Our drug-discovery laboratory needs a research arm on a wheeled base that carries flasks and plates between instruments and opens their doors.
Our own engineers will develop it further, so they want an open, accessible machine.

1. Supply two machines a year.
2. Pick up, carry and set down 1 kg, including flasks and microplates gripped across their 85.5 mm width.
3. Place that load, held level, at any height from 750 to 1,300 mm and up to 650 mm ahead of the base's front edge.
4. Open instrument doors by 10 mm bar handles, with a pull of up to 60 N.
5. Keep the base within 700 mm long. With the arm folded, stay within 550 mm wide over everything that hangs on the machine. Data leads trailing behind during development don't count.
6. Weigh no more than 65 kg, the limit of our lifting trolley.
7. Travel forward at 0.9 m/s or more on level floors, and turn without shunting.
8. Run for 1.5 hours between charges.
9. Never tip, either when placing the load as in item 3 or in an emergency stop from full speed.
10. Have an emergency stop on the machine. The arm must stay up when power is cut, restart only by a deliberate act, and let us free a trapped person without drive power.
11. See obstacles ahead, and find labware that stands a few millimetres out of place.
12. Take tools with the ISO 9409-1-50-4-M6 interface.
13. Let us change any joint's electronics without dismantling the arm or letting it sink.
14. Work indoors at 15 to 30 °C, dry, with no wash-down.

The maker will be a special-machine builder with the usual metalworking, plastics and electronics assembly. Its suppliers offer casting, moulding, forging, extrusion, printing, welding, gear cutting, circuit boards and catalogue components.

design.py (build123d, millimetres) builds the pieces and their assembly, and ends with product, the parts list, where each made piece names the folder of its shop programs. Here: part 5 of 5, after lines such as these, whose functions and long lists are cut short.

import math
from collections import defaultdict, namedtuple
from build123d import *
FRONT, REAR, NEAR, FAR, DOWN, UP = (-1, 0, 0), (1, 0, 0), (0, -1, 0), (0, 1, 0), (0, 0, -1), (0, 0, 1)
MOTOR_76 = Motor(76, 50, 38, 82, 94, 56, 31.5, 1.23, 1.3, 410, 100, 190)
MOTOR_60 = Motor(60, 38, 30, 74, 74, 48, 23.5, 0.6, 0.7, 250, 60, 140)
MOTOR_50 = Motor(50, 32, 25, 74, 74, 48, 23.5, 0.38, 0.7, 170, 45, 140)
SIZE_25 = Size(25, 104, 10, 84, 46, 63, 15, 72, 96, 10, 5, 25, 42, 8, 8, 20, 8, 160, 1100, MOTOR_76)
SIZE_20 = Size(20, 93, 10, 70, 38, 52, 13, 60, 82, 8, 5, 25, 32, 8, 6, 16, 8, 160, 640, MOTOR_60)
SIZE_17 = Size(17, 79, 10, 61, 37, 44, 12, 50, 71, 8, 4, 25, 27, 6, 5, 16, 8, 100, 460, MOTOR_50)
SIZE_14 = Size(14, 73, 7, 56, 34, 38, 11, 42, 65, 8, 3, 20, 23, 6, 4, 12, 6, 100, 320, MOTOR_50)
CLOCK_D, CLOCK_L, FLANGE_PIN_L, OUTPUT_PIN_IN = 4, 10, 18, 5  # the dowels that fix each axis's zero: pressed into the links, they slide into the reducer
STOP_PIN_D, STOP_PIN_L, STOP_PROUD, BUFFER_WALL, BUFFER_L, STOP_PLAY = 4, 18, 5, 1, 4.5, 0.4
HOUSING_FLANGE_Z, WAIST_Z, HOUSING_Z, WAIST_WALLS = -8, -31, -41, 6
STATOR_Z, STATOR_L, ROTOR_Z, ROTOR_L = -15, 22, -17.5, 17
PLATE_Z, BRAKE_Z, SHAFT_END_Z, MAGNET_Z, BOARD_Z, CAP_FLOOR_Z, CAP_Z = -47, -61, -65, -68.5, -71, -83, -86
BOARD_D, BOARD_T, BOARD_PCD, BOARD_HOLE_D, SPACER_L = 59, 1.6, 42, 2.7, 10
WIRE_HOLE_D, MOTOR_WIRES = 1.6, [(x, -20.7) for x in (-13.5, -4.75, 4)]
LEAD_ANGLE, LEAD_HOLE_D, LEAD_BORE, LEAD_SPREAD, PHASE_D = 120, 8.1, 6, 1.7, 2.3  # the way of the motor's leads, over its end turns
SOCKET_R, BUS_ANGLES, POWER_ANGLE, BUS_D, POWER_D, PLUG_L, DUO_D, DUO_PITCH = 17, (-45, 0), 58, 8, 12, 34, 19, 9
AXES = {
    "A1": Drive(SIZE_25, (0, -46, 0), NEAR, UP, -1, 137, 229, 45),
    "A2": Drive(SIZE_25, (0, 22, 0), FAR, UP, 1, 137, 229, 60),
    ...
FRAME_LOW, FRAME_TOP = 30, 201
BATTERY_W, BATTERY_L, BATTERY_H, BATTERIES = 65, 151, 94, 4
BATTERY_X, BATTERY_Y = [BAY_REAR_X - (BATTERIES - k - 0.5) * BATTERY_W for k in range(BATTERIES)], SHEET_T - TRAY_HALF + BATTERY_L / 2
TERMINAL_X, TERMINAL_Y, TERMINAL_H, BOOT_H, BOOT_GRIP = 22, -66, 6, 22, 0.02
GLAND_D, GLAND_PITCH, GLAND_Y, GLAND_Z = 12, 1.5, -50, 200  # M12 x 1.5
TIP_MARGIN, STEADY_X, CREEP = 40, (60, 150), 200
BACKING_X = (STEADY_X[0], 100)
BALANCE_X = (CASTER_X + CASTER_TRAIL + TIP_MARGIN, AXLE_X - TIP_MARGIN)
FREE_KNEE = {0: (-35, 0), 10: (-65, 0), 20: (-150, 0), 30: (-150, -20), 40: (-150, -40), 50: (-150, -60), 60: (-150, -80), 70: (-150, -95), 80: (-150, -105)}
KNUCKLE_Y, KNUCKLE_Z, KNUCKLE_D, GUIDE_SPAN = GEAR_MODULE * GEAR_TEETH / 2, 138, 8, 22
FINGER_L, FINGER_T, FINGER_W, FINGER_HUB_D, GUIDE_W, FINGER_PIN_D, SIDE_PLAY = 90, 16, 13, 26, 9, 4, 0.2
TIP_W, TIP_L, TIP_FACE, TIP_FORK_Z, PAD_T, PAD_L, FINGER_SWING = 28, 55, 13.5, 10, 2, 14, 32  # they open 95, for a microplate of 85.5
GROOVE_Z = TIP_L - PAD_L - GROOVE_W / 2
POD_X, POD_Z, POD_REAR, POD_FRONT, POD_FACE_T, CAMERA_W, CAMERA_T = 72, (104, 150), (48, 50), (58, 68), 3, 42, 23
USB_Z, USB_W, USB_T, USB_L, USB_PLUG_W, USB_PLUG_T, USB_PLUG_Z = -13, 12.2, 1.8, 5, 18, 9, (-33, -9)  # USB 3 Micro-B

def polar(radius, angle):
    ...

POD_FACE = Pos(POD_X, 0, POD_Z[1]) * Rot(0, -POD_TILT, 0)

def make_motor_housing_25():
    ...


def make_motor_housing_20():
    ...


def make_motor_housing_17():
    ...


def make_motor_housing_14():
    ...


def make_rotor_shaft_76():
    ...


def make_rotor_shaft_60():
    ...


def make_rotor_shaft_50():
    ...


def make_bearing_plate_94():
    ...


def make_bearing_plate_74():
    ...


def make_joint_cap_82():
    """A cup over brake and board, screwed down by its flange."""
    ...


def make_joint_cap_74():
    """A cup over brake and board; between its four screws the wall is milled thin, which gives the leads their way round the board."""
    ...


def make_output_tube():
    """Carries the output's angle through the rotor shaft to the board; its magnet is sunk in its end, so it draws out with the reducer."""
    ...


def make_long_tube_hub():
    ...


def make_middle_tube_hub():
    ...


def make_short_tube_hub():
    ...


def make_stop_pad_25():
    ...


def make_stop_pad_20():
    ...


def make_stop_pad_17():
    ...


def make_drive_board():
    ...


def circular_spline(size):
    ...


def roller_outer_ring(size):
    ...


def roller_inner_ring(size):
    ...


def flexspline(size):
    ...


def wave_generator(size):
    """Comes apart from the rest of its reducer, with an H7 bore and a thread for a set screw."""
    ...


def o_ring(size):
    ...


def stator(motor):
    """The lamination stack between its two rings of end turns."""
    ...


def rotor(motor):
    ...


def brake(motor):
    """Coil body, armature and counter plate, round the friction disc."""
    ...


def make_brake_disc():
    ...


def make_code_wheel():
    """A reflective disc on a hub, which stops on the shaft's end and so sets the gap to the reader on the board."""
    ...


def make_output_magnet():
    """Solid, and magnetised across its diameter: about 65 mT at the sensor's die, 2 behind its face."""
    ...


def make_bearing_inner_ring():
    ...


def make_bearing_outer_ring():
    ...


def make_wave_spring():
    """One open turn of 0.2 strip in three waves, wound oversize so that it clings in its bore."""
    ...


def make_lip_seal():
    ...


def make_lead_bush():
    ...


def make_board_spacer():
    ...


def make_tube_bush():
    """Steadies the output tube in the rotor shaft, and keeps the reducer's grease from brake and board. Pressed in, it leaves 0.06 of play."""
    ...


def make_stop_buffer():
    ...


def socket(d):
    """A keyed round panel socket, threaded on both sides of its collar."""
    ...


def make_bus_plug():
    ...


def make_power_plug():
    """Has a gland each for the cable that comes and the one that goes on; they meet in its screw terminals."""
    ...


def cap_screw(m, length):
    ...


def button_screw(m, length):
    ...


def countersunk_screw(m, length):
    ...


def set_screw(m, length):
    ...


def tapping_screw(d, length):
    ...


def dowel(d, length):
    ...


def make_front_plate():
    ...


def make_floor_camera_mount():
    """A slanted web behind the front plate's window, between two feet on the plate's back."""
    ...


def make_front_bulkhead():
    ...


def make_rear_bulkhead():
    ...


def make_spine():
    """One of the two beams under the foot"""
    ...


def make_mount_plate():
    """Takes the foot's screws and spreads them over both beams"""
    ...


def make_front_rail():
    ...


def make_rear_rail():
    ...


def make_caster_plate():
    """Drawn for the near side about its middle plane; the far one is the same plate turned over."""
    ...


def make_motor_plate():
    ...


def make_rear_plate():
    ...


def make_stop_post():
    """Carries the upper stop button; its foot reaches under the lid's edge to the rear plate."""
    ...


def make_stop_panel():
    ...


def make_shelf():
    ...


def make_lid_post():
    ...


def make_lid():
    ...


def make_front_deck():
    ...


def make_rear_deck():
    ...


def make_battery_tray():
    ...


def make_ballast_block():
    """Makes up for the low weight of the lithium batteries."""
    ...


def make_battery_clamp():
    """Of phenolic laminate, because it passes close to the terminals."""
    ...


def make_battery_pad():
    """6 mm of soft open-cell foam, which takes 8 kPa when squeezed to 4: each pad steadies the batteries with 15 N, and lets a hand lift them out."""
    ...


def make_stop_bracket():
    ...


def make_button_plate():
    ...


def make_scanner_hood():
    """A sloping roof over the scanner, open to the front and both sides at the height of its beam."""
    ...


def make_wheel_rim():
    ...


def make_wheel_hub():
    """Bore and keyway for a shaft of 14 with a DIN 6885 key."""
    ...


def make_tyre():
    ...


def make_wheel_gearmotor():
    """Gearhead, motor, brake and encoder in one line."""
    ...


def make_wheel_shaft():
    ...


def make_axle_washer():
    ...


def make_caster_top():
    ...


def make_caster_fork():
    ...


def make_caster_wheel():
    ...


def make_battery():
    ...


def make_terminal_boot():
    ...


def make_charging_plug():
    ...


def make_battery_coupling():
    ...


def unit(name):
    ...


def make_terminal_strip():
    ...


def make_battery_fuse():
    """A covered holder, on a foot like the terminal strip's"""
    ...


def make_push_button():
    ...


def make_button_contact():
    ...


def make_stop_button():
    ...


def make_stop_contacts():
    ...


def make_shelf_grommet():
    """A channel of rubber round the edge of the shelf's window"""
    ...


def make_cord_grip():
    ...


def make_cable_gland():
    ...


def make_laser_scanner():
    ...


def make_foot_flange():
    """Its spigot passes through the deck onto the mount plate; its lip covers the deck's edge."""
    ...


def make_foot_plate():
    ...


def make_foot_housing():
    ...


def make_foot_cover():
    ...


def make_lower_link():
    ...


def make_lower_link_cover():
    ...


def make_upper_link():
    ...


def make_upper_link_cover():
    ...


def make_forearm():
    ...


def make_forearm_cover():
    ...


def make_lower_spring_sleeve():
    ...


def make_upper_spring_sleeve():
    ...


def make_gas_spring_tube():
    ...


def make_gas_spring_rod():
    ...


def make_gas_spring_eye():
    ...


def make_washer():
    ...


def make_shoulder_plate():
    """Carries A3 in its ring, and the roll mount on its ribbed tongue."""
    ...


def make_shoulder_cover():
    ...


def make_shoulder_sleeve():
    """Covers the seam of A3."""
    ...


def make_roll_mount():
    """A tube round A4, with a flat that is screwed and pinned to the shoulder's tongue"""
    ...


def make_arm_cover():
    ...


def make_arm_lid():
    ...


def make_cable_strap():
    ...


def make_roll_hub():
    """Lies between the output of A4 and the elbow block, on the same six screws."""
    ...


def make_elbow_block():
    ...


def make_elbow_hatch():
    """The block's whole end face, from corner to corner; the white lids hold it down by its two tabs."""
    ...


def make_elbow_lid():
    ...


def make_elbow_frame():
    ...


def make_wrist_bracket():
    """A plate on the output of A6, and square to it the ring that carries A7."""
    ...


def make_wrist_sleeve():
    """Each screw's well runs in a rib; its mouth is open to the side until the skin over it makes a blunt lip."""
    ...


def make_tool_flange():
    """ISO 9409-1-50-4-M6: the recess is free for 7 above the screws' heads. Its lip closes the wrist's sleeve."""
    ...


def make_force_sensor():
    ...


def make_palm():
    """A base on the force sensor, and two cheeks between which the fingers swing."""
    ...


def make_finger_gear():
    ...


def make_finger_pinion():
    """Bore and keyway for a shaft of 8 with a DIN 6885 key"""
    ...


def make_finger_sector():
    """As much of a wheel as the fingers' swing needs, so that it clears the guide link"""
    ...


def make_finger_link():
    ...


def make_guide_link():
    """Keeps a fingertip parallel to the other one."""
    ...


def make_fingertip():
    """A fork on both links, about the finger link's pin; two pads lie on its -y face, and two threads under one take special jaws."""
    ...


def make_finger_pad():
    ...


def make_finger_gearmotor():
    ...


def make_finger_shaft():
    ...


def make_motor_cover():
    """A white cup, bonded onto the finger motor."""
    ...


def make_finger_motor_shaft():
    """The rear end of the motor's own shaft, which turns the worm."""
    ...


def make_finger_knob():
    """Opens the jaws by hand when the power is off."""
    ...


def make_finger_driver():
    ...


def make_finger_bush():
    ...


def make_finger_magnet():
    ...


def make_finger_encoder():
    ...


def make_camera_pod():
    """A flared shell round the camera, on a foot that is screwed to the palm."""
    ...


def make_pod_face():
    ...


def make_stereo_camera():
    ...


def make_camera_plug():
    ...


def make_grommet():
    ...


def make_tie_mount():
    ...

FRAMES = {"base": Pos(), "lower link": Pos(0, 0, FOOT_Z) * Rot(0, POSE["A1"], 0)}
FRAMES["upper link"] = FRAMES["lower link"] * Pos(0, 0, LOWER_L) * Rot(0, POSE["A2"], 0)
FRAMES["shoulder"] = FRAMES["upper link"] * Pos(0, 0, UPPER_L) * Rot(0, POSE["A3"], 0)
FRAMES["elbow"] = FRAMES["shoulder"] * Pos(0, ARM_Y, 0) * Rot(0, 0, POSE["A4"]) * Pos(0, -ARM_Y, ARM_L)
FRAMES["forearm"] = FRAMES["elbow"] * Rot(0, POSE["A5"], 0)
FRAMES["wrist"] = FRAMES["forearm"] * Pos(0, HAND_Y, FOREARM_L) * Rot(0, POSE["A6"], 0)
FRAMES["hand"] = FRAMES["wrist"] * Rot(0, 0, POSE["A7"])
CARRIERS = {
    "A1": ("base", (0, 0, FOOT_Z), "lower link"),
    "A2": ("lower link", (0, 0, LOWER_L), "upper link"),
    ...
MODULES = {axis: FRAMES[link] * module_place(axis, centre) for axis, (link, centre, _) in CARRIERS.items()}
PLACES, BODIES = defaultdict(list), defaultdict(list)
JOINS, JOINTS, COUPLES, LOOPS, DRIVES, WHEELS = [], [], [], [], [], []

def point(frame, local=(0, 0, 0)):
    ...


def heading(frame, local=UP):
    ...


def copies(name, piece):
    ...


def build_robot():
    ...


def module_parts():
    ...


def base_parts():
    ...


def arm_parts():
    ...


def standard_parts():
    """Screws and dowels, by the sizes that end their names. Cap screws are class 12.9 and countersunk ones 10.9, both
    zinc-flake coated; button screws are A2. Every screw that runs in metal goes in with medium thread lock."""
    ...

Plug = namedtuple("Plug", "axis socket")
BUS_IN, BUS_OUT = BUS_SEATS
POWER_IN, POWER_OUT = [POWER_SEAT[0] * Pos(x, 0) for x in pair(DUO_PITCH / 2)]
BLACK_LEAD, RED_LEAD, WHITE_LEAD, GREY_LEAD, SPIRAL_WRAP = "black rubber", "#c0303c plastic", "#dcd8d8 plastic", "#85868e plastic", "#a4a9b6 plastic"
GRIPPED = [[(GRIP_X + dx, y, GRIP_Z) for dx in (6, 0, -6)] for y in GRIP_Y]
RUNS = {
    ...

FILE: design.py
    "Strip to far wheel board": (5, BLACK_LEAD, ["base", (81, -136, 160), (87, -108, 150), (116, -55, 130), (166, -8, 124), (205, 4, 126), (227, 12, 150), (237, 24, 196),
        *GRIPPED[2][::-1], (297, 34, 206), (318, 53, 180)]),
    "Controller to wheel boards": (4, BLACK_LEAD, ["base", (315, -34, 241), (315, -26, 205), (315, -16, 178)]),
    "Near to far wheel board, bus": (4, BLACK_LEAD, ["base", (307, -7, 178), (308, 9, 194), (313, 46, 194), (315, 64, 178)]),
    "Near wheel motor": (6, BLACK_LEAD, ["base", (292, -36, 176), (286, -37, 198), *GRIPPED[0], (237, -36, 196), (231, -32, 162), (250, -26, 115), (266, -24, 94)]),
    "Far wheel motor": (6, BLACK_LEAD, ["base", (292, 48, 176), (286, 47, 198), *GRIPPED[3], (238, 44, 196), (233, 39, 164), (254, 32, 115), (266, 26, 94)]),
    "Near wheel brake": (2, BLACK_LEAD, ["base", (286, -1, 171), (274, 4, 170), (260, 4, 174), (246, 0, 174), (240, -10, 156), (254, -26, 118), (268, -34, 94)]),
    "Far wheel brake": (2, BLACK_LEAD, ["base", (286, 79, 171), (274, 84, 170), (262, 80, 174), (250, 64, 180), (241, 49, 172), (240, 44, 152), (256, 38, 118), (268, 36, 94)]),
    "Near wheel sensors": (3, BLACK_LEAD, ["base", (319, -7, 179), (314, -5, 196), (292, -2, 202), (262, -4, 198), (244, -8, 182), (243, -16, 154), (257, -34, 118), (270, -42, 95)]),
    "Far wheel sensors": (3, BLACK_LEAD, ["base", (319, 73, 179), (314, 73, 196), (292, 70, 202), (262, 62, 198), (245, 47, 182), (244, 42, 154), (258, 44, 118), (270, 44, 95)]),
    "Charging lead": (4, RED_LEAD, ["base", (57, -180, 160), (40, -198, 168), (22, -210, 150), (34, -222, 100), (58, -226, 80), (88, -229, 98), (120, -232, 106),
        (152, -235, 92), "charging plug", (160, -236, 70), (162, -237, 56)]),
    "Charging return": (4, BLACK_LEAD, ["base", (96, -180, 160), (104, -204, 156), (135, -222, 125), (162, -233, 95), "charging plug", (168, -236, 72), (170, -237, 58)]),
    "Black tether": (6, BLACK_LEAD, ["base", (300, GLAND_Y, 241), (306, GLAND_Y, 214), (326, GLAND_Y, GLAND_Z + 1), (340, GLAND_Y, GLAND_Z), (360, GLAND_Y, GLAND_Z),
        (380, GLAND_Y, GLAND_Z), (404, -47, 188), (436, -34, 125), (497, -20, 50), (582, -94, 6), (640, -215, 4), (730, -327, 4)]),
    "Grey tether": (6, GREY_LEAD, ["base", (382, 130, 235), (430, 130, 210), (520, 126, 100), (599, 129, 62), (655, 118, 62), (636, 44, 55), (580, -70, 14), (622, -196, 10),
        (715, -322, 4)]),
    "Base to A1": (6, BLACK_LEAD, ["base", (93, -136, 160), (100, -112, 158), (132, -55, 146), (166, -8, 140), (200, 10, 135), (228, 22, 150), (230, 40, 195), (208, 75, 232),
        (150, 135, 222), (60, 186, 215), (-14, 169, 232), (-50, 162, 246), (-68, 197, 268), (-17, 211, 275), Plug("A1", POWER_IN)]),
    "Controller to A1": (5, BLACK_LEAD, ["base", (246, -60, 246), (228, -54, 243), (205, -20, 236), (175, 70, 222), (130, 150, 212), (50, 198, 212), (-23, 182, 230),
        (-57, 170, 241), (-76, 200, 260), (-29, 213, 264), Plug("A1", BUS_IN)]),
    "A1 to A2, power": (6, BLACK_LEAD, [Plug("A1", POWER_OUT), "base", (-2, 158, 335), (35, 160, 352), (70, 115, 335), (76, 60, 335), "lower link", (32, 12, 72), (14, -22, 80),
        (11, -44, 87), (6, -66, 115), (0, -68, 200), (0, -70, 272), (-6, -96, 301), (-1, -123, 308), (7, -166, 337), (-12, -207, 372), (-8, -193, 398), Plug("A2", POWER_IN)]),
    "A1 to A2, bus": (5, BLACK_LEAD, [Plug("A1", BUS_OUT), "base", (22, 165, 305), (70, 165, 280), (108, 100, 255), (118, 0, 255), (108, -70, 290), "lower link", (60, -92, 82),
        (55, -106, 126), (60, -116, 178), (36, -126, 246), (28, -141, 322), (43, -172, 361), (60, -232, 375), (49, -252, 392), (18, -241, 401), (-11, -195, 397),
        Plug("A2", BUS_IN)]),
    "A2 to A3, bus": (5, BLACK_LEAD, [Plug("A2", BUS_OUT), "lower link", (-10, -190, 391), (14, -228, 401), (56, -232, 384), (61, -205, 346), (68, -150, 347), (71, -110, 379),
        (64, -60, 408), "upper link", (45, -30, 42), (-4, 0, 139), (-4, 20, 223), (-9, 30, 277), (-46, 5, 274), (-52, -35, 258), "shoulder", (-76, -100, 6), (-45, -154, 47),
        (-13, -173, 41), (-1, -166, 22), Plug("A3", BUS_OUT)]),
    "A2 to A3, power": (6, BLACK_LEAD, [Plug("A2", POWER_OUT), "lower link", (4, -189, 399), (30, -210, 399), (83, -166, 390), (89, -80, 366), "upper link", (66, 30, -41),
        (58, 120, 0), (30, 147, 56), (14, 127, 79), (10, 110, 88), (6, 86, 120), (0, 84, 200), (0, 86, 268), (1, 62, 295), (-3, 38, 293), (-24, 1, 260), (-42, -31, 248),
        "shoulder", (-80, -100, 2), (-46, -152, 52), (-18, -168, 42), (-6, -166, 29), Plug("A3", POWER_IN)]),
    "A3 to A4, bus": (5, BLACK_LEAD, [Plug("A3", BUS_IN), "shoulder", (-3, -157, 23), (10, -149, 40), (3, -105, 43), Plug("A4", BUS_OUT)]),
    "A3 to A4, power": (6, BLACK_LEAD, [Plug("A3", POWER_OUT), "shoulder", (2, -159, 21), (-13, -146, 41), (9, -98, 41), Plug("A4", POWER_IN)]),
    "A4 to A5, bus": (5, BLACK_LEAD, [Plug("A4", BUS_IN), "shoulder", (-9, -109, 36), (-2, -140, 41), (2, -160, 62), (27, -160, 111), (6, -160, 187), (-19, -152, 210), "elbow",
        (-68, -125, -74), (-95, -95, -60), (-87, -55, -47), (-62, -12, -85), (-10, -8, -78), (52, -25, -72), (106, -85, -67), (123, -140, -49), (120, -190, -40),
        (71, -205, -24), (39, -182, -13), Plug("A5", BUS_IN)]),
    "A4 to A5, power": (6, BLACK_LEAD, [Plug("A4", POWER_OUT), "shoulder", (16, -104, 37), (13, -140, 47), (16, -152, 75), (52, -140, 118), (68, -90, 160), (40, -20, 185),
        (-30, -15, 195), (-63, -70, 218), (-94, -105, 196), (-79, -140, 155), (-18, -160, 133), (48, -140, 138), (72, -85, 164), (25, -22, 205), (-35, -28, 208),
        (-64, -70, 208), (-48, -122, 210), (2, -144, 217), (38, -118, 207), "elbow", (69, -76, -59), (65, -140, -33), (37, -181, -20), Plug("A5", POWER_IN)]),
    "A5 to A6, bus": (5, BLACK_LEAD, [Plug("A5", BUS_OUT), "elbow", (39, -183, -23), (79, -208, -28), (118, -195, -42), (123, -140, -56), (105, -85, -74), (66, -40, -38),
        (62, 0, -10), "forearm", (30, 28, -68), (66, 42, -20), (76, 48, 50), (82, 50, 130), (98, 75, 164), (99, 110, 187), (85, 160, 245), (38, 178, 275), Plug("A6", BUS_IN)]),
    "A5 to A6, power": (6, BLACK_LEAD, [Plug("A5", POWER_OUT), "elbow", (19, -183, -3), (56, -172, -19), (70, -110, -35), (72, -45, -42), (68, 3, -12), "forearm", (32, 35, -74),
        (72, 49, -22), (80, 55, 50), (87, 57, 130), (92, 85, 172), (66, 125, 206), (55, 172, 262), (22, 176, 290), Plug("A6", POWER_IN)]),
    "A6 to A7, bus": (5, BLACK_LEAD, [Plug("A6", BUS_OUT), "forearm", (-5, 172, 305), (-28, 150, 345), (-40, 90, 360), (-31, 45, 370), (-20, -5, 348), (32, -20, 341), "wrist",
        (58, 35, -84), (60, 20, -136), (38, 7, -152), (20, -4, -134), Plug("A7", BUS_IN)]),
    "A6 to A7, power": (6, BLACK_LEAD, [Plug("A6", POWER_OUT), "forearm", (-11, 181, 325), (-52, 153, 361), (-48, 83, 375), (-24, 40, 377), (7, 12, 370), (40, -3, 363), "wrist",
        (66, 51, -107), (38, 36, -140), (1, 20, -134), Plug("A7", POWER_IN)]),
    "A7 to force sensor, bus": (5, BLACK_LEAD, [Plug("A7", BUS_OUT), "wrist", (8, 14, -130), (37, 0, -159), (74, -19, -143), (84, -16, -69), (90, -2, -13), "hand", (89, 12, 54),
        (64, 14, 80), (37, 12, 86)]),
    "Force sensor to finger driver, bus": (3, BLACK_LEAD, ["hand", (-22, -32, 86), (-33, -46, 90), (-36, -54, 106), (-31, -47, 120), (-28, -33, 122)]),
    "Finger driver to motor": (2.2, BLACK_LEAD, ["hand", (-35, -18, 124), (-47, -16, 126), (-56, -3, 130), (-55, 10, 133), (-45, 14, 134)]),
    "Finger driver to encoder": (2.2, BLACK_LEAD, ["hand", (-24, -33, 115), (-23, -46, 115), (-8, -53, 116), (18, -52, 120), (33, -43, 132), (33, -28.5, 138)]),
}

# The camera's and the hand's leads run up the column side by side; thin wires go on through a hank and a spiral wrap.
COLUMN = ["base", (184, -16, 242), (150, -6, 242), (126, -32, 250), (116, -72, 270), "lower link", (55, -88, 76), (46, -103, 126), (51, -113, 179), (26, -123, 247), (17, -138, 328), (30, -167, 367),
    (31, -228, 386), (60, -244, 383), (91, -225, 371), (84, -110, 347), (52, -25, 315), "upper link", (-39, 12, -60), (-81, 15, -55), (-112, 14, -18), (-107, 12, 31),
    (-68, 0, 94), (-22, -20, 168), (41, -70, 219), (89, -120, 267), (90, -135, 338), "shoulder", (64, -125, -49), (78, -65, -5), (58, -22, 100), (25, -12, 165),
    (-35, -18, 205), (-65, -72, 215), (-70, -118, 204), (-24, -150, 201), (46, -120, 196), "elbow", (57, -45, -87), (62, -5, -50), "forearm", (5, 12, -80), (58, 30, -42),
    (62, 38, 30), (62, 40, 100)]
HANK = ["forearm", (66, 34, 150), (84, 22, 182), (102, 18, 160), (84, 20, 95), (70, 20, 50), (62, 16, 12), (70, 18, -18), (92, 24, -14), (96, 28, 18), (80, 26, 58),
    (72, 22, 100), (62, 10, 160), (88, 0, 218), (129, -5, 236), (183, -15, 224), "wrist", (-59, 25, -212), (-33, -5, -196), (-9, -30, -145), (-10, -45, -100), (-22, -55, -72),
    (-44, -70, 2)]
WRAP = ["wrist", (-59, -80, 51), (-76, -90, 110), (-82, -97, 167), (-67, -101, 221), "hand", (-28, -101, 259), (17, -97, 263), (54, -90, 231), (73, -80, 181), (79, -66, 122),
    (85, -44, 82), (88, -27, 66)]
CAMERA_START = ["base", (146, 57, 80), (150, 32, 86), (178, -14, 122), (214, -24, 140), (226, -26, 175), (220, -31, 212), (208, -34, 230)]
HAND_START = ["base", (270, -78, 215), (260, -62, 216), (234, -46, 222), (208, -34, 230)]
CAMERA_END = ["hand", (88, -4, 60), (88, 18, 72), (86, 25.5, 96), point(POD_FACE, (0, CAMERA_W / 2 + USB_PLUG_T / 2, USB_PLUG_Z[0]))]
SENSOR_END = ["hand", (66, -6, 66), (54, 0, 80), (39, 0, 86)]
DRIVER_END = ["hand", (66, -30, 62), (36, -56, 80), (-5, -62, 104), (-26, -50, 124), (-29, -33, 127)]
WRAP_START = ["wrist", (-44, -70, 2)]
STRANDS = [  # finish, place in the bundle, and last stretch
    (RED_LEAD, (3, -2, 1), DRIVER_END), (WHITE_LEAD, (1, -3, -2), DRIVER_END), (GREY_LEAD, (-2, -2, 2), DRIVER_END), (RED_LEAD, (-2, 1, -2), DRIVER_END),
    (WHITE_LEAD, (-1, -1, 3), DRIVER_END), (GREY_LEAD, (2, 2, -2), SENSOR_END), (GREY_LEAD, (3, 1, 3), SENSOR_END), (GREY_LEAD, (0, 0, -3), SENSOR_END),
]
HANK_SPREAD = 2.5


def beside(route, offset, scale=1):
    return [stop if isinstance(stop, str) else tuple(v + scale * shift for v, shift in zip(stop, offset)) for stop in route]


def cable(d, finish, route, frames=FRAMES):
    """A cable that leaves each plug along its axis, and passes each point halfway between the ways to its neighbours."""
    stops, link = [], "base"
    for stop in route:
        if isinstance(stop, str):
            link = stop
        elif isinstance(stop, Plug):
            seat = MODULES[stop.axis] * stop.socket
            stops.append((CARRIERS[stop.axis][0], Vector(point(seat, (0, 0, PLUG_L))), Vector(heading(seat, DOWN if stops else UP))))
        else:
            stops.append((link, Vector(point(frames.get(link, Pos()), stop)), None))
    chords = [(b[1] - a[1]).normalized() for a, b in zip(stops, stops[1:])]
    ways = [chords[0], *[(a + b).normalized() for a, b in zip(chords, chords[1:])], chords[-1]]
    return {"d": d, "finish": finish, "through": [[body, list(at), list(way if own is None else own)] for (body, at, own), way in zip(stops, ways)]}


# Inside a module: the leads of winding, Hall sensors and brake, and the sockets' tails, which lie in a loop over the board
BOARD_TOP = BOARD_Z - BOARD_T

PHASE_WAYS = {  # by the brake's diameter: past the brake to the three pads
    MOTOR_76.brake_d: [[(-17.5, 25.5, -56), (-16.5, 24, -62.5)], [(-15.5, 28.5, -53), (-12, 27, -61)], [(-13, 28, -53), (-6.5, 27.5, -63.5)]],
    MOTOR_60.brake_d: [[(-13.5, 20, -61.5)], [(-12.5, 22.5, -56.5), (-8, 22.5, -65.5)], [(-9.5, 24, -58), (-1.5, 24.5, -65.5)]],
}
HALL_END = [(-10, 27, -67), (-7, 31, -72), (-4, 27, -78), (10, 4, -82), (18, -11, -80), (19.3, -13.4, BOARD_TOP - 3)]
MODULE_LEADS = [
    (1, [(-14, -17, BRAKE_Z), (-17, -18, -64), (-22, -19, -65), (-23.5, -19, -68), (-20, -19, -69.5), (-15, -19, BOARD_Z + 1)]),
    (1.6, [(*polar(SOCKET_R, POWER_ANGLE), CAP_FLOOR_Z), (4, 18, -79), (-8, 19, -79), (-15, 9, -80), (-7, 0, -81), (10, 4, -81), (25, 7, -81.5), (30.5, 7.2, -78.5), (26, 7.2, -75), (19, 7.2, -75)]),
    (1.2, [(*polar(SOCKET_R, BUS_ANGLES[0]), CAP_FLOOR_Z), (9, -16, -79.5), (-2, -21, -79.5), (-13, -14, -80), (-6, -5, -80), (8, -7, -80), (14, -11, -77), (11, -12.6, -74.8), (6, -12.6, -74.8)]),
    (1.2, [(*polar(SOCKET_R, BUS_ANGLES[1]), CAP_FLOOR_Z), (13, 1, -79.5), (0, 2, -79), (-8, -5, -78.5), (2, -10, -79), (17, -9, -80), (23, -6, -77.5), (20, -4.2, -74.8), (14, -4.2, -74.8)]),
]


def motor_leads(motor):
    """The three phases and the Hall sensors' lead leave the end turns side by side, through the bush."""
    bush = Rot(0, 0, LEAD_ANGLE) * Pos(motor.lead_r, 0)
    *phases, hall = [[point(bush, (*polar(LEAD_SPREAD, angle), z)) for z in (STATOR_Z - STATOR_L, HOUSING_Z, PLATE_Z)] for angle in (90, 0, -90, 180)]
    leads = [(PHASE_D, [*start, *way, (x, -y, BOARD_Z)]) for start, way, (x, y) in zip(phases, PHASE_WAYS[motor.brake_d], MOTOR_WIRES)]
    return leads + [(1, [*hall, point(bush, (-LEAD_SPREAD, 0, BRAKE_Z)), *HALL_END])]


def module_leads(axis):
    link = CARRIERS[axis][0]
    return [cable(d, RED_LEAD, [link, *route], {link: MODULES[axis]}) for d, route in motor_leads(AXES[axis].size.motor) + MODULE_LEADS]


def battery_link(first, second):
    """An arch from one battery's minus boot to the next one's plus boot."""
    start, end, y, top = first + TERMINAL_X, second - TERMINAL_X, BATTERY_Y + TERMINAL_Y, FRAME_LOW + BATTERY_H + BOOT_H
    radius = (end - start) / 2
    return cable(3, BLACK_LEAD, [(start + radius - u, y, top + v) for u, v in (polar(radius, angle) for angle in range(0, 181, 30))])


def harness():
    cables = [cable(*run) for run in RUNS.values()] + [battery_link(*two) for two in zip(BATTERY_X, BATTERY_X[1:])]
    cables += [lead for axis in AXES for lead in module_leads(axis)]
    cables.append(cable(4, BLACK_LEAD, CAMERA_START + beside(COLUMN, (2, 0, 2)) + beside(HANK, (2, 3, 0), HANK_SPREAD) + WRAP + CAMERA_END))
    cables.append(cable(5.5, BLACK_LEAD, HAND_START + beside(COLUMN, (-1, 0, -2))))
    for finish, place, end in STRANDS:
        hank = beside(HANK[:-3], place, HANK_SPREAD) + beside(HANK[-3:], place)
        cables.append(cable(2.2, finish, ["forearm", beside(COLUMN, (-1, 0, -2))[-1]] + hank + beside(WRAP, place) + end))
    return cables + [cable(14, SPIRAL_WRAP, WRAP_START + WRAP)]


if __name__ == "__main__":
    order = build_robot()
    assembly = Compound(children=[
        *copies("Front bulkhead", make_front_bulkhead()),  # Front bulkhead
        *copies("Spine", make_spine()),  # Spine
        *copies("Rear rail", make_rear_rail()),  # Rear rail
        *copies("Front rail", make_front_rail()),  # Front rail
        *copies("Caster plate", make_caster_plate()),  # Caster plate
        *copies("Breaker", unit("Breaker")),  # Breaker
        *copies("Battery plug", unit("Battery plug")),  # Battery plug
        *copies("Caster wheel", make_caster_wheel()),  # Caster wheel
        *copies("Caster top", make_caster_top()),  # Caster top
        *copies("Caster fork", make_caster_fork()),  # Caster fork
        *copies("Front plate", make_front_plate()),  # Front plate
        *copies("Floor camera mount", make_floor_camera_mount()),  # Floor camera mount
        *copies("Floor camera", unit("Floor camera")),  # Floor camera
        *copies("Rear bulkhead", make_rear_bulkhead()),  # Rear bulkhead
        *copies("Motor plate", make_motor_plate()),  # Motor plate
        *copies("Wheel gearmotor", make_wheel_gearmotor()),  # Wheel gearmotor
        *copies("Wheel shaft", make_wheel_shaft()),  # Wheel shaft
        *copies("Wheel rim", make_wheel_rim()),  # Wheel rim
        *copies("Tyre", make_tyre()),  # Tyre
        *copies("Wheel hub", make_wheel_hub()),  # Wheel hub
        *copies("Axle washer", make_axle_washer()),  # Axle washer
        *copies("Rear plate", make_rear_plate()),  # Rear plate
        *copies("Wireless router", unit("Wireless router")),  # Wireless router
        *copies("Cable gland", make_cable_gland()),  # Cable gland
        *copies("Mount plate", make_mount_plate()),  # Mount plate
        *copies("Laser scanner", make_laser_scanner()),  # Laser scanner
        *copies("Stop post", make_stop_post()),  # Stop post
        *copies("Stop panel", make_stop_panel()),  # Stop panel
        *copies("Stop bracket", make_stop_bracket()),  # Stop bracket
        *copies("Stop button", make_stop_button()),  # Stop button
        *copies("Stop contacts", make_stop_contacts()),  # Stop contacts
        *copies("Terminal strip", make_terminal_strip()),  # Terminal strip
        *copies("Battery fuse", make_battery_fuse()),  # Battery fuse
        *copies("Button plate", make_button_plate()),  # Button plate
        *copies("Push button", make_push_button()),  # Push button
        *copies("Button contact", make_button_contact()),  # Button contact
        *copies("Battery tray", make_battery_tray()),  # Battery tray
        *copies("Ballast block", make_ballast_block()),  # Ballast block
        *copies("Computer", unit("Computer")),  # Computer
        *copies("Inertial sensor", unit("Inertial sensor")),  # Inertial sensor
        *copies("Battery pad", make_battery_pad()),  # Battery pad
        *copies("Battery", make_battery()),  # Battery
        *copies("Battery clamp", make_battery_clamp()),  # Battery clamp
        *copies("Terminal boot", make_terminal_boot()),  # Terminal boot
        *copies("Minus boot", make_terminal_boot()),  # Minus boot
        *copies("Shelf", make_shelf()),  # Shelf
        *copies("Shelf grommet", make_shelf_grommet()),  # Shelf grommet
        *copies("Contactor", unit("Contactor")),  # Contactor
        *copies("Safety relay", unit("Safety relay")),  # Safety relay
        *copies("Fuse block", unit("Fuse block")),  # Fuse block
        *copies("Shunt regulator", unit("Shunt regulator")),  # Shunt regulator
        *copies("Board spacer", make_board_spacer()),  # Board spacer
        *copies("Drive board", make_drive_board()),  # Drive board
        *copies("Lid post", make_lid_post()),  # Lid post
        *copies("Cord grip", make_cord_grip()),  # Cord grip
        *copies("Lid", make_lid()),  # Lid
        *copies("Motion controller", unit("Motion controller")),  # Motion controller
        *copies("Converter", unit("Converter")),  # Converter
        *copies("Front deck", make_front_deck()),  # Front deck
        *copies("Scanner hood", make_scanner_hood()),  # Scanner hood
        *copies("Rear deck", make_rear_deck()),  # Rear deck
        *copies("Battery coupling", make_battery_coupling()),  # Battery coupling
        *copies("Charging plug", make_charging_plug()),  # Charging plug
        *copies("Foot flange", make_foot_flange()),  # Foot flange
        *copies("Foot plate", make_foot_plate()),  # Foot plate
        *copies("Foot housing", make_foot_housing()),  # Foot housing
        *copies("Rotor shaft 76", make_rotor_shaft_76()),  # Rotor shaft 76
        *copies("Rotor 76", rotor(MOTOR_76)),  # Rotor 76
        *copies("Tube bush", make_tube_bush()),  # Tube bush
        *copies("Bearing inner ring", make_bearing_inner_ring()),  # Bearing inner ring
        *copies("Bearing outer ring", make_bearing_outer_ring()),  # Bearing outer ring
        *copies("Motor housing 25", make_motor_housing_25()),  # Motor housing 25
        *copies("Stator 76", stator(MOTOR_76)),  # Stator 76
        *copies("Lip seal", make_lip_seal()),  # Lip seal
        *copies("Wave spring", make_wave_spring()),  # Wave spring
        *copies("Bearing plate 94", make_bearing_plate_94()),  # Bearing plate 94
        *copies("Lead bush", make_lead_bush()),  # Lead bush
        *copies("O-ring 25", o_ring(SIZE_25)),  # O-ring 25
        *copies("Wave generator 25", wave_generator(SIZE_25)),  # Wave generator 25
        *copies("Flexspline 25", flexspline(SIZE_25)),  # Flexspline 25
        *copies("Circular spline 25", circular_spline(SIZE_25)),  # Circular spline 25
        *copies("Roller outer ring 25", roller_outer_ring(SIZE_25)),  # Roller outer ring 25
        *copies("Roller inner ring 25", roller_inner_ring(SIZE_25)),  # Roller inner ring 25
        *copies("Output tube", make_output_tube()),  # Output tube
        *copies("Long tube hub", make_long_tube_hub()),  # Long tube hub
        *copies("Middle tube hub", make_middle_tube_hub()),  # Middle tube hub
        *copies("Short tube hub", make_short_tube_hub()),  # Short tube hub
        *copies("Brake 56", brake(MOTOR_76)),  # Brake 56
        *copies("Brake disc 56", make_brake_disc()),  # Brake disc 56
        *copies("Code wheel", make_code_wheel()),  # Code wheel
        *copies("Output magnet", make_output_magnet()),  # Output magnet
        *copies("Joint cap 82", make_joint_cap_82()),  # Joint cap 82
        *copies("Bus socket", socket(BUS_D)),  # Bus socket
        *copies("Power socket", socket(POWER_D)),  # Power socket
        *copies("Bus plug", make_bus_plug()),  # Bus plug
        *copies("Power plug", make_power_plug()),  # Power plug
        *copies("Foot cover", make_foot_cover()),  # Foot cover
        *copies("Lower link", make_lower_link()),  # Lower link
        *copies("Stop pad 25", make_stop_pad_25()),  # Stop pad 25
        *copies("Lower link cover", make_lower_link_cover()),  # Lower link cover
        *copies("Upper link", make_upper_link()),  # Upper link
        *copies("Stop pad 20", make_stop_pad_20()),  # Stop pad 20
        *copies("Gas spring tube", make_gas_spring_tube()),  # Gas spring tube
        *copies("Gas spring rod", make_gas_spring_rod()),  # Gas spring rod
        *copies("Gas spring eye", make_gas_spring_eye()),  # Gas spring eye
        *copies("Lower spring sleeve", make_lower_spring_sleeve()),  # Lower spring sleeve
        *copies("Upper spring sleeve", make_upper_spring_sleeve()),  # Upper spring sleeve
        *copies("Washer", make_washer()),  # Washer
        *copies("Shoulder plate", make_shoulder_plate()),  # Shoulder plate
        *copies("Rotor shaft 60", make_rotor_shaft_60()),  # Rotor shaft 60
        *copies("Rotor 60", rotor(MOTOR_60)),  # Rotor 60
        *copies("Motor housing 20", make_motor_housing_20()),  # Motor housing 20
        *copies("Stator 60", stator(MOTOR_60)),  # Stator 60
        *copies("Bearing plate 74", make_bearing_plate_74()),  # Bearing plate 74
        *copies("O-ring 20", o_ring(SIZE_20)),  # O-ring 20
        *copies("Wave generator 20", wave_generator(SIZE_20)),  # Wave generator 20
        *copies("Flexspline 20", flexspline(SIZE_20)),  # Flexspline 20
        *copies("Circular spline 20", circular_spline(SIZE_20)),  # Circular spline 20
        *copies("Roller outer ring 20", roller_outer_ring(SIZE_20)),  # Roller outer ring 20
        *copies("Roller inner ring 20", roller_inner_ring(SIZE_20)),  # Roller inner ring 20
        *copies("Brake 48", brake(MOTOR_60)),  # Brake 48
        *copies("Brake disc 48", make_brake_disc()),  # Brake disc 48
        *copies("Joint cap 74", make_joint_cap_74()),  # Joint cap 74
        *copies("Shoulder sleeve", make_shoulder_sleeve()),  # Shoulder sleeve
        *copies("Roll mount", make_roll_mount()),  # Roll mount
        *copies("Rotor shaft 50", make_rotor_shaft_50()),  # Rotor shaft 50
        *copies("Rotor 50", rotor(MOTOR_50)),  # Rotor 50
        *copies("Motor housing 17", make_motor_housing_17()),  # Motor housing 17
        *copies("Stator 50", stator(MOTOR_50)),  # Stator 50
        *copies("O-ring 17", o_ring(SIZE_17)),  # O-ring 17
        *copies("Wave generator 17", wave_generator(SIZE_17)),  # Wave generator 17
        *copies("Flexspline 17", flexspline(SIZE_17)),  # Flexspline 17
        *copies("Circular spline 17", circular_spline(SIZE_17)),  # Circular spline 17
        *copies("Roller outer ring 17", roller_outer_ring(SIZE_17)),  # Roller outer ring 17
        *copies("Roller inner ring 17", roller_inner_ring(SIZE_17)),  # Roller inner ring 17
        *copies("Stop pin 4", dowel(STOP_PIN_D, STOP_PIN_L)),  # Stop pin 4
        *copies("Stop buffer 4", make_stop_buffer()),  # Stop buffer 4
        *copies("Arm cover", make_arm_cover()),  # Arm cover
        *copies("Arm lid", make_arm_lid()),  # Arm lid
        *copies("Shoulder cover", make_shoulder_cover()),  # Shoulder cover
        *copies("Cable strap", make_cable_strap()),  # Cable strap
        *copies("Upper link cover", make_upper_link_cover()),  # Upper link cover
        *copies("Roll hub", make_roll_hub()),  # Roll hub
        *copies("Stop pad 17", make_stop_pad_17()),  # Stop pad 17
        *copies("Elbow block", make_elbow_block()),  # Elbow block
        *copies("Elbow hatch", make_elbow_hatch()),  # Elbow hatch
        *copies("Elbow lid", make_elbow_lid()),  # Elbow lid
        *copies("Elbow frame", make_elbow_frame()),  # Elbow frame
        *copies("Forearm", make_forearm()),  # Forearm
        *copies("Motor housing 14", make_motor_housing_14()),  # Motor housing 14
        *copies("O-ring 14", o_ring(SIZE_14)),  # O-ring 14
        *copies("Wave generator 14", wave_generator(SIZE_14)),  # Wave generator 14
        *copies("Flexspline 14", flexspline(SIZE_14)),  # Flexspline 14
        *copies("Circular spline 14", circular_spline(SIZE_14)),  # Circular spline 14
        *copies("Roller outer ring 14", roller_outer_ring(SIZE_14)),  # Roller outer ring 14
        *copies("Roller inner ring 14", roller_inner_ring(SIZE_14)),  # Roller inner ring 14
        *copies("Wrist bracket", make_wrist_bracket()),  # Wrist bracket
        *copies("Wrist sleeve", make_wrist_sleeve()),  # Wrist sleeve
        *copies("Tool flange", make_tool_flange()),  # Tool flange
        *copies("Force sensor", make_force_sensor()),  # Force sensor
        *copies("Palm", make_palm()),  # Palm
        *copies("Finger bush", make_finger_bush()),  # Finger bush
        *copies("Finger link", make_finger_link()),  # Finger link
        *copies("Finger gear", make_finger_gear()),  # Finger gear
        *copies("Finger pinion", make_finger_pinion()),  # Finger pinion
        *copies("Finger sector", make_finger_sector()),  # Finger sector
        *copies("Fingertip", make_fingertip()),  # Fingertip
        *copies("Finger pad", make_finger_pad()),  # Finger pad
        *copies("Guide link", make_guide_link()),  # Guide link
        *copies("Finger magnet", make_finger_magnet()),  # Finger magnet
        *copies("Finger gearmotor", make_finger_gearmotor()),  # Finger gearmotor
        *copies("Finger shaft", make_finger_shaft()),  # Finger shaft
        *copies("Finger motor shaft", make_finger_motor_shaft()),  # Finger motor shaft
        *copies("Motor cover", make_motor_cover()),  # Motor cover
        *copies("Finger knob", make_finger_knob()),  # Finger knob
        *copies("Finger driver", make_finger_driver()),  # Finger driver
        *copies("Finger encoder", make_finger_encoder()),  # Finger encoder
        *copies("Camera pod", make_camera_pod()),  # Camera pod
        *copies("Stereo camera", make_stereo_camera()),  # Stereo camera
        *copies("Camera plug", make_camera_plug()),  # Camera plug
        *copies("Pod face", make_pod_face()),  # Pod face
        *copies("Forearm cover", make_forearm_cover()),  # Forearm cover
        *copies("Grommet", make_grommet()),  # Grommet
        *copies("Tie mount", make_tie_mount()),  # Tie mount
        *copies("Button screw M3x8", button_screw(3, 8)),  # Button screw M3x8
        *copies("Button screw M3x10", button_screw(3, 10)),  # Button screw M3x10
        *copies("Button screw M4x10", button_screw(4, 10)),  # Button screw M4x10
        *copies("Button screw M5x12", button_screw(5, 12)),  # Button screw M5x12
        *copies("Cap screw M2.5x8", cap_screw(2.5, 8)),  # Cap screw M2.5x8
        *copies("Cap screw M2.5x10", cap_screw(2.5, 10)),  # Cap screw M2.5x10
        *copies("Cap screw M2.5x16", cap_screw(2.5, 16)),  # Cap screw M2.5x16
        *copies("Cap screw M2.5x20", cap_screw(2.5, 20)),  # Cap screw M2.5x20
        *copies("Cap screw M2.5x30", cap_screw(2.5, 30)),  # Cap screw M2.5x30
        *copies("Cap screw M2.5x50", cap_screw(2.5, 50)),  # Cap screw M2.5x50
        *copies("Cap screw M3x10", cap_screw(3, 10)),  # Cap screw M3x10
        *copies("Cap screw M3x12", cap_screw(3, 12)),  # Cap screw M3x12
        *copies("Cap screw M3x20", cap_screw(3, 20)),  # Cap screw M3x20
        *copies("Cap screw M3x30", cap_screw(3, 30)),  # Cap screw M3x30
        *copies("Cap screw M4x12", cap_screw(4, 12)),  # Cap screw M4x12
        *copies("Cap screw M4x16", cap_screw(4, 16)),  # Cap screw M4x16
        *copies("Cap screw M4x20", cap_screw(4, 20)),  # Cap screw M4x20
        *copies("Cap screw M4x25", cap_screw(4, 25)),  # Cap screw M4x25
        *copies("Cap screw M5x10", cap_screw(5, 10)),  # Cap screw M5x10
        *copies("Cap screw M5x16", cap_screw(5, 16)),  # Cap screw M5x16
        *copies("Cap screw M5x25", cap_screw(5, 25)),  # Cap screw M5x25
        *copies("Cap screw M5x50", cap_screw(5, 50)),  # Cap screw M5x50
        *copies("Cap screw M6x16", cap_screw(6, 16)),  # Cap screw M6x16
        *copies("Cap screw M6x20", cap_screw(6, 20)),  # Cap screw M6x20
        *copies("Cap screw M6x25", cap_screw(6, 25)),  # Cap screw M6x25
        *copies("Cap screw M6x40", cap_screw(6, 40)),  # Cap screw M6x40
        *copies("Cap screw M8x20", cap_screw(8, 20)),  # Cap screw M8x20
        *copies("Cap screw M8x35", cap_screw(8, 35)),  # Cap screw M8x35
        *copies("Countersunk screw M3x12", countersunk_screw(3, 12)),  # Countersunk screw M3x12
        *copies("Countersunk screw M4x16", countersunk_screw(4, 16)),  # Countersunk screw M4x16
        *copies("Countersunk screw M5x16", countersunk_screw(5, 16)),  # Countersunk screw M5x16
        *copies("Countersunk screw M5x20", countersunk_screw(5, 20)),  # Countersunk screw M5x20
        *copies("Set screw M2.5x4", set_screw(2.5, 4)),  # Set screw M2.5x4
        *copies("Set screw M4x5", set_screw(4, 5)),  # Set screw M4x5
        *copies("Dowel 4x10", dowel(CLOCK_D, CLOCK_L)),  # Dowel 4x10
        *copies("Dowel 4x12", dowel(4, 12)),  # Dowel 4x12
        *copies("Dowel 4x18", dowel(CLOCK_D, FLANGE_PIN_L)),  # Dowel 4x18
        *copies("Dowel 4x28", dowel(4, 28)),  # Dowel 4x28
        *copies("Dowel 4x40", dowel(4, 40)),  # Dowel 4x40
        *copies("Dowel 6x12", dowel(6, 12)),  # Dowel 6x12
        *copies("Dowel 6x20", dowel(6, 20)),  # Dowel 6x20
        *copies("Dowel 8x40", dowel(8, 40)),  # Dowel 8x40
        *copies("Tapping screw", tapping_screw(2.9, 9.5)),  # Tapping screw
    ])

    product = {
        "name": "Laboratory mobile manipulator robot",
        "yearly": 2,
        "pieces": module_parts() | base_parts() | arm_parts() | standard_parts(),
        "bodies": BODIES,
        "joins": JOINS,
        "joints": JOINTS,
        "loops": LOOPS,
        "couples": COUPLES,
        "drives": DRIVES,
        "rolls": {"along": FRONT, "wheels": WHEELS},
        "tools": [{"on": "Palm-1", "at": point(FRAMES["hand"], (0, 0, KNUCKLE_Z + FINGER_L + GROOVE_Z)), "payload_kg": 1}],
        # Supply rails, and what hangs on them:
        #   48 V for the motors, 16 A (twice that for some seconds): four batteries in series > 30 A fuse > battery plug > breaker >
        #     pull-apart coupling > two contactors in series > way 3 of the terminal strip. Ways 4 to 6 are the minus, back to the
        #     batteries. The shunt regulator on way 3 takes what the motors give back once the contactors are open.
        #   48 V for control, 5 A: first contactor's inlet > fuse block > the second poles of both contactors > way 2. It alone
        #     feeds each board's logic, gate drivers and brake (0.15 A), and the motors' rail can't feed it.
        #   48 V, 5 A, charging: plug > way 1 > fuse block > the first contactor's inlet, so that it charges with the drives off.
        #     The charger ends at 55 V, below the shunt regulator's 56 V.
        #   Column and arm: four cores carry both rails from the strip through the duo plugs of A1 to A7. Each joint's drive board,
        #     fused at 10 A and 1 A, feeds its motor (three half bridges, 10 A at peak) and its brake, and reads the Hall sensors
        #     and thermistor by a plug, the code wheel optically, and the output's magnet on its axis.
        #   Wheels: a four-core cable from the strip to each of two more drive boards, and leads on to motor, brake and sensors.
        #   24 V, 6 A: first contactor's inlet > fuse block > converter > computer, motion controller, router and safety relay; the
        #     computer feeds scanner, inertial sensor and both cameras by their data leads, that of the hand's camera being an active one.
        #   24 V, 2 A, hand: the hand's lead runs from the relay's terminals to force sensor and finger driver, and carries no signal.
        #     The pair for the finger motor passes the relay's third output. The driver reads the knuckle's encoder beside it.
        #   CAN FD: motion controller > bus plugs of A1 to A7 > force sensor > finger driver, and > the two boards on the shelf.
        #   The two stop buttons are in series, their leads spliced beside the relay.
        #   Either one opens both channels of the safety relay, which drops both contactors and tells the controller: the
        #     gates lose their supply and the brakes their current, whatever the motors give back. Only the blue reset button on the
        #     lid's post closes the relay again.
        #   The blue button under the deck bridges way 1 to way 2 while it is held. With control but no motors' rail, the boards lift
        #     their brakes, and those of the joints short their windings: the arm sinks slowly, and the base can be pushed.
        #     With flat batteries the charger feeds way 1.
        "cables": harness(),
        "order": order,
        "show": [
            {"move": {"roll": 250, "A1": 16, "A2": -30, "A3": -24, "A5": 30, "A6": 93, "fingers": FINGER_SWING}, "seconds": 2},
            {"move": {"A1": 6, "A2": -40, "A3": -14, "A5": 22, "A6": 125, "A7": 90}, "seconds": 1},
            {"move": {"fingers": 6}, "seconds": 0.6},
            {"move": {"A1": -6, "A2": -6, "A3": -30, "A4": 40, "A5": 40, "A6": 90}, "seconds": 1.4},
            {"move": {"roll": 0, "A1": 0, "A2": 0, "A3": 0, "A4": 0, "A5": 0, "A6": 0, "A7": 0, "fingers": 0}, "seconds": 2},
        ],
        "spec": {
            "grams": 50500,
            "volts": 48, "watts": 200, "run_hours": 1.5,
            "coupled_limits": {"mass_centre_x": BALANCE_X, "for_doors_and_full_speed": STEADY_X, "for_full_speed_backward": BACKING_X, "creep_mm_a_second": CREEP, "free_A2_by_A1": FREE_KNEE},
        },
    }
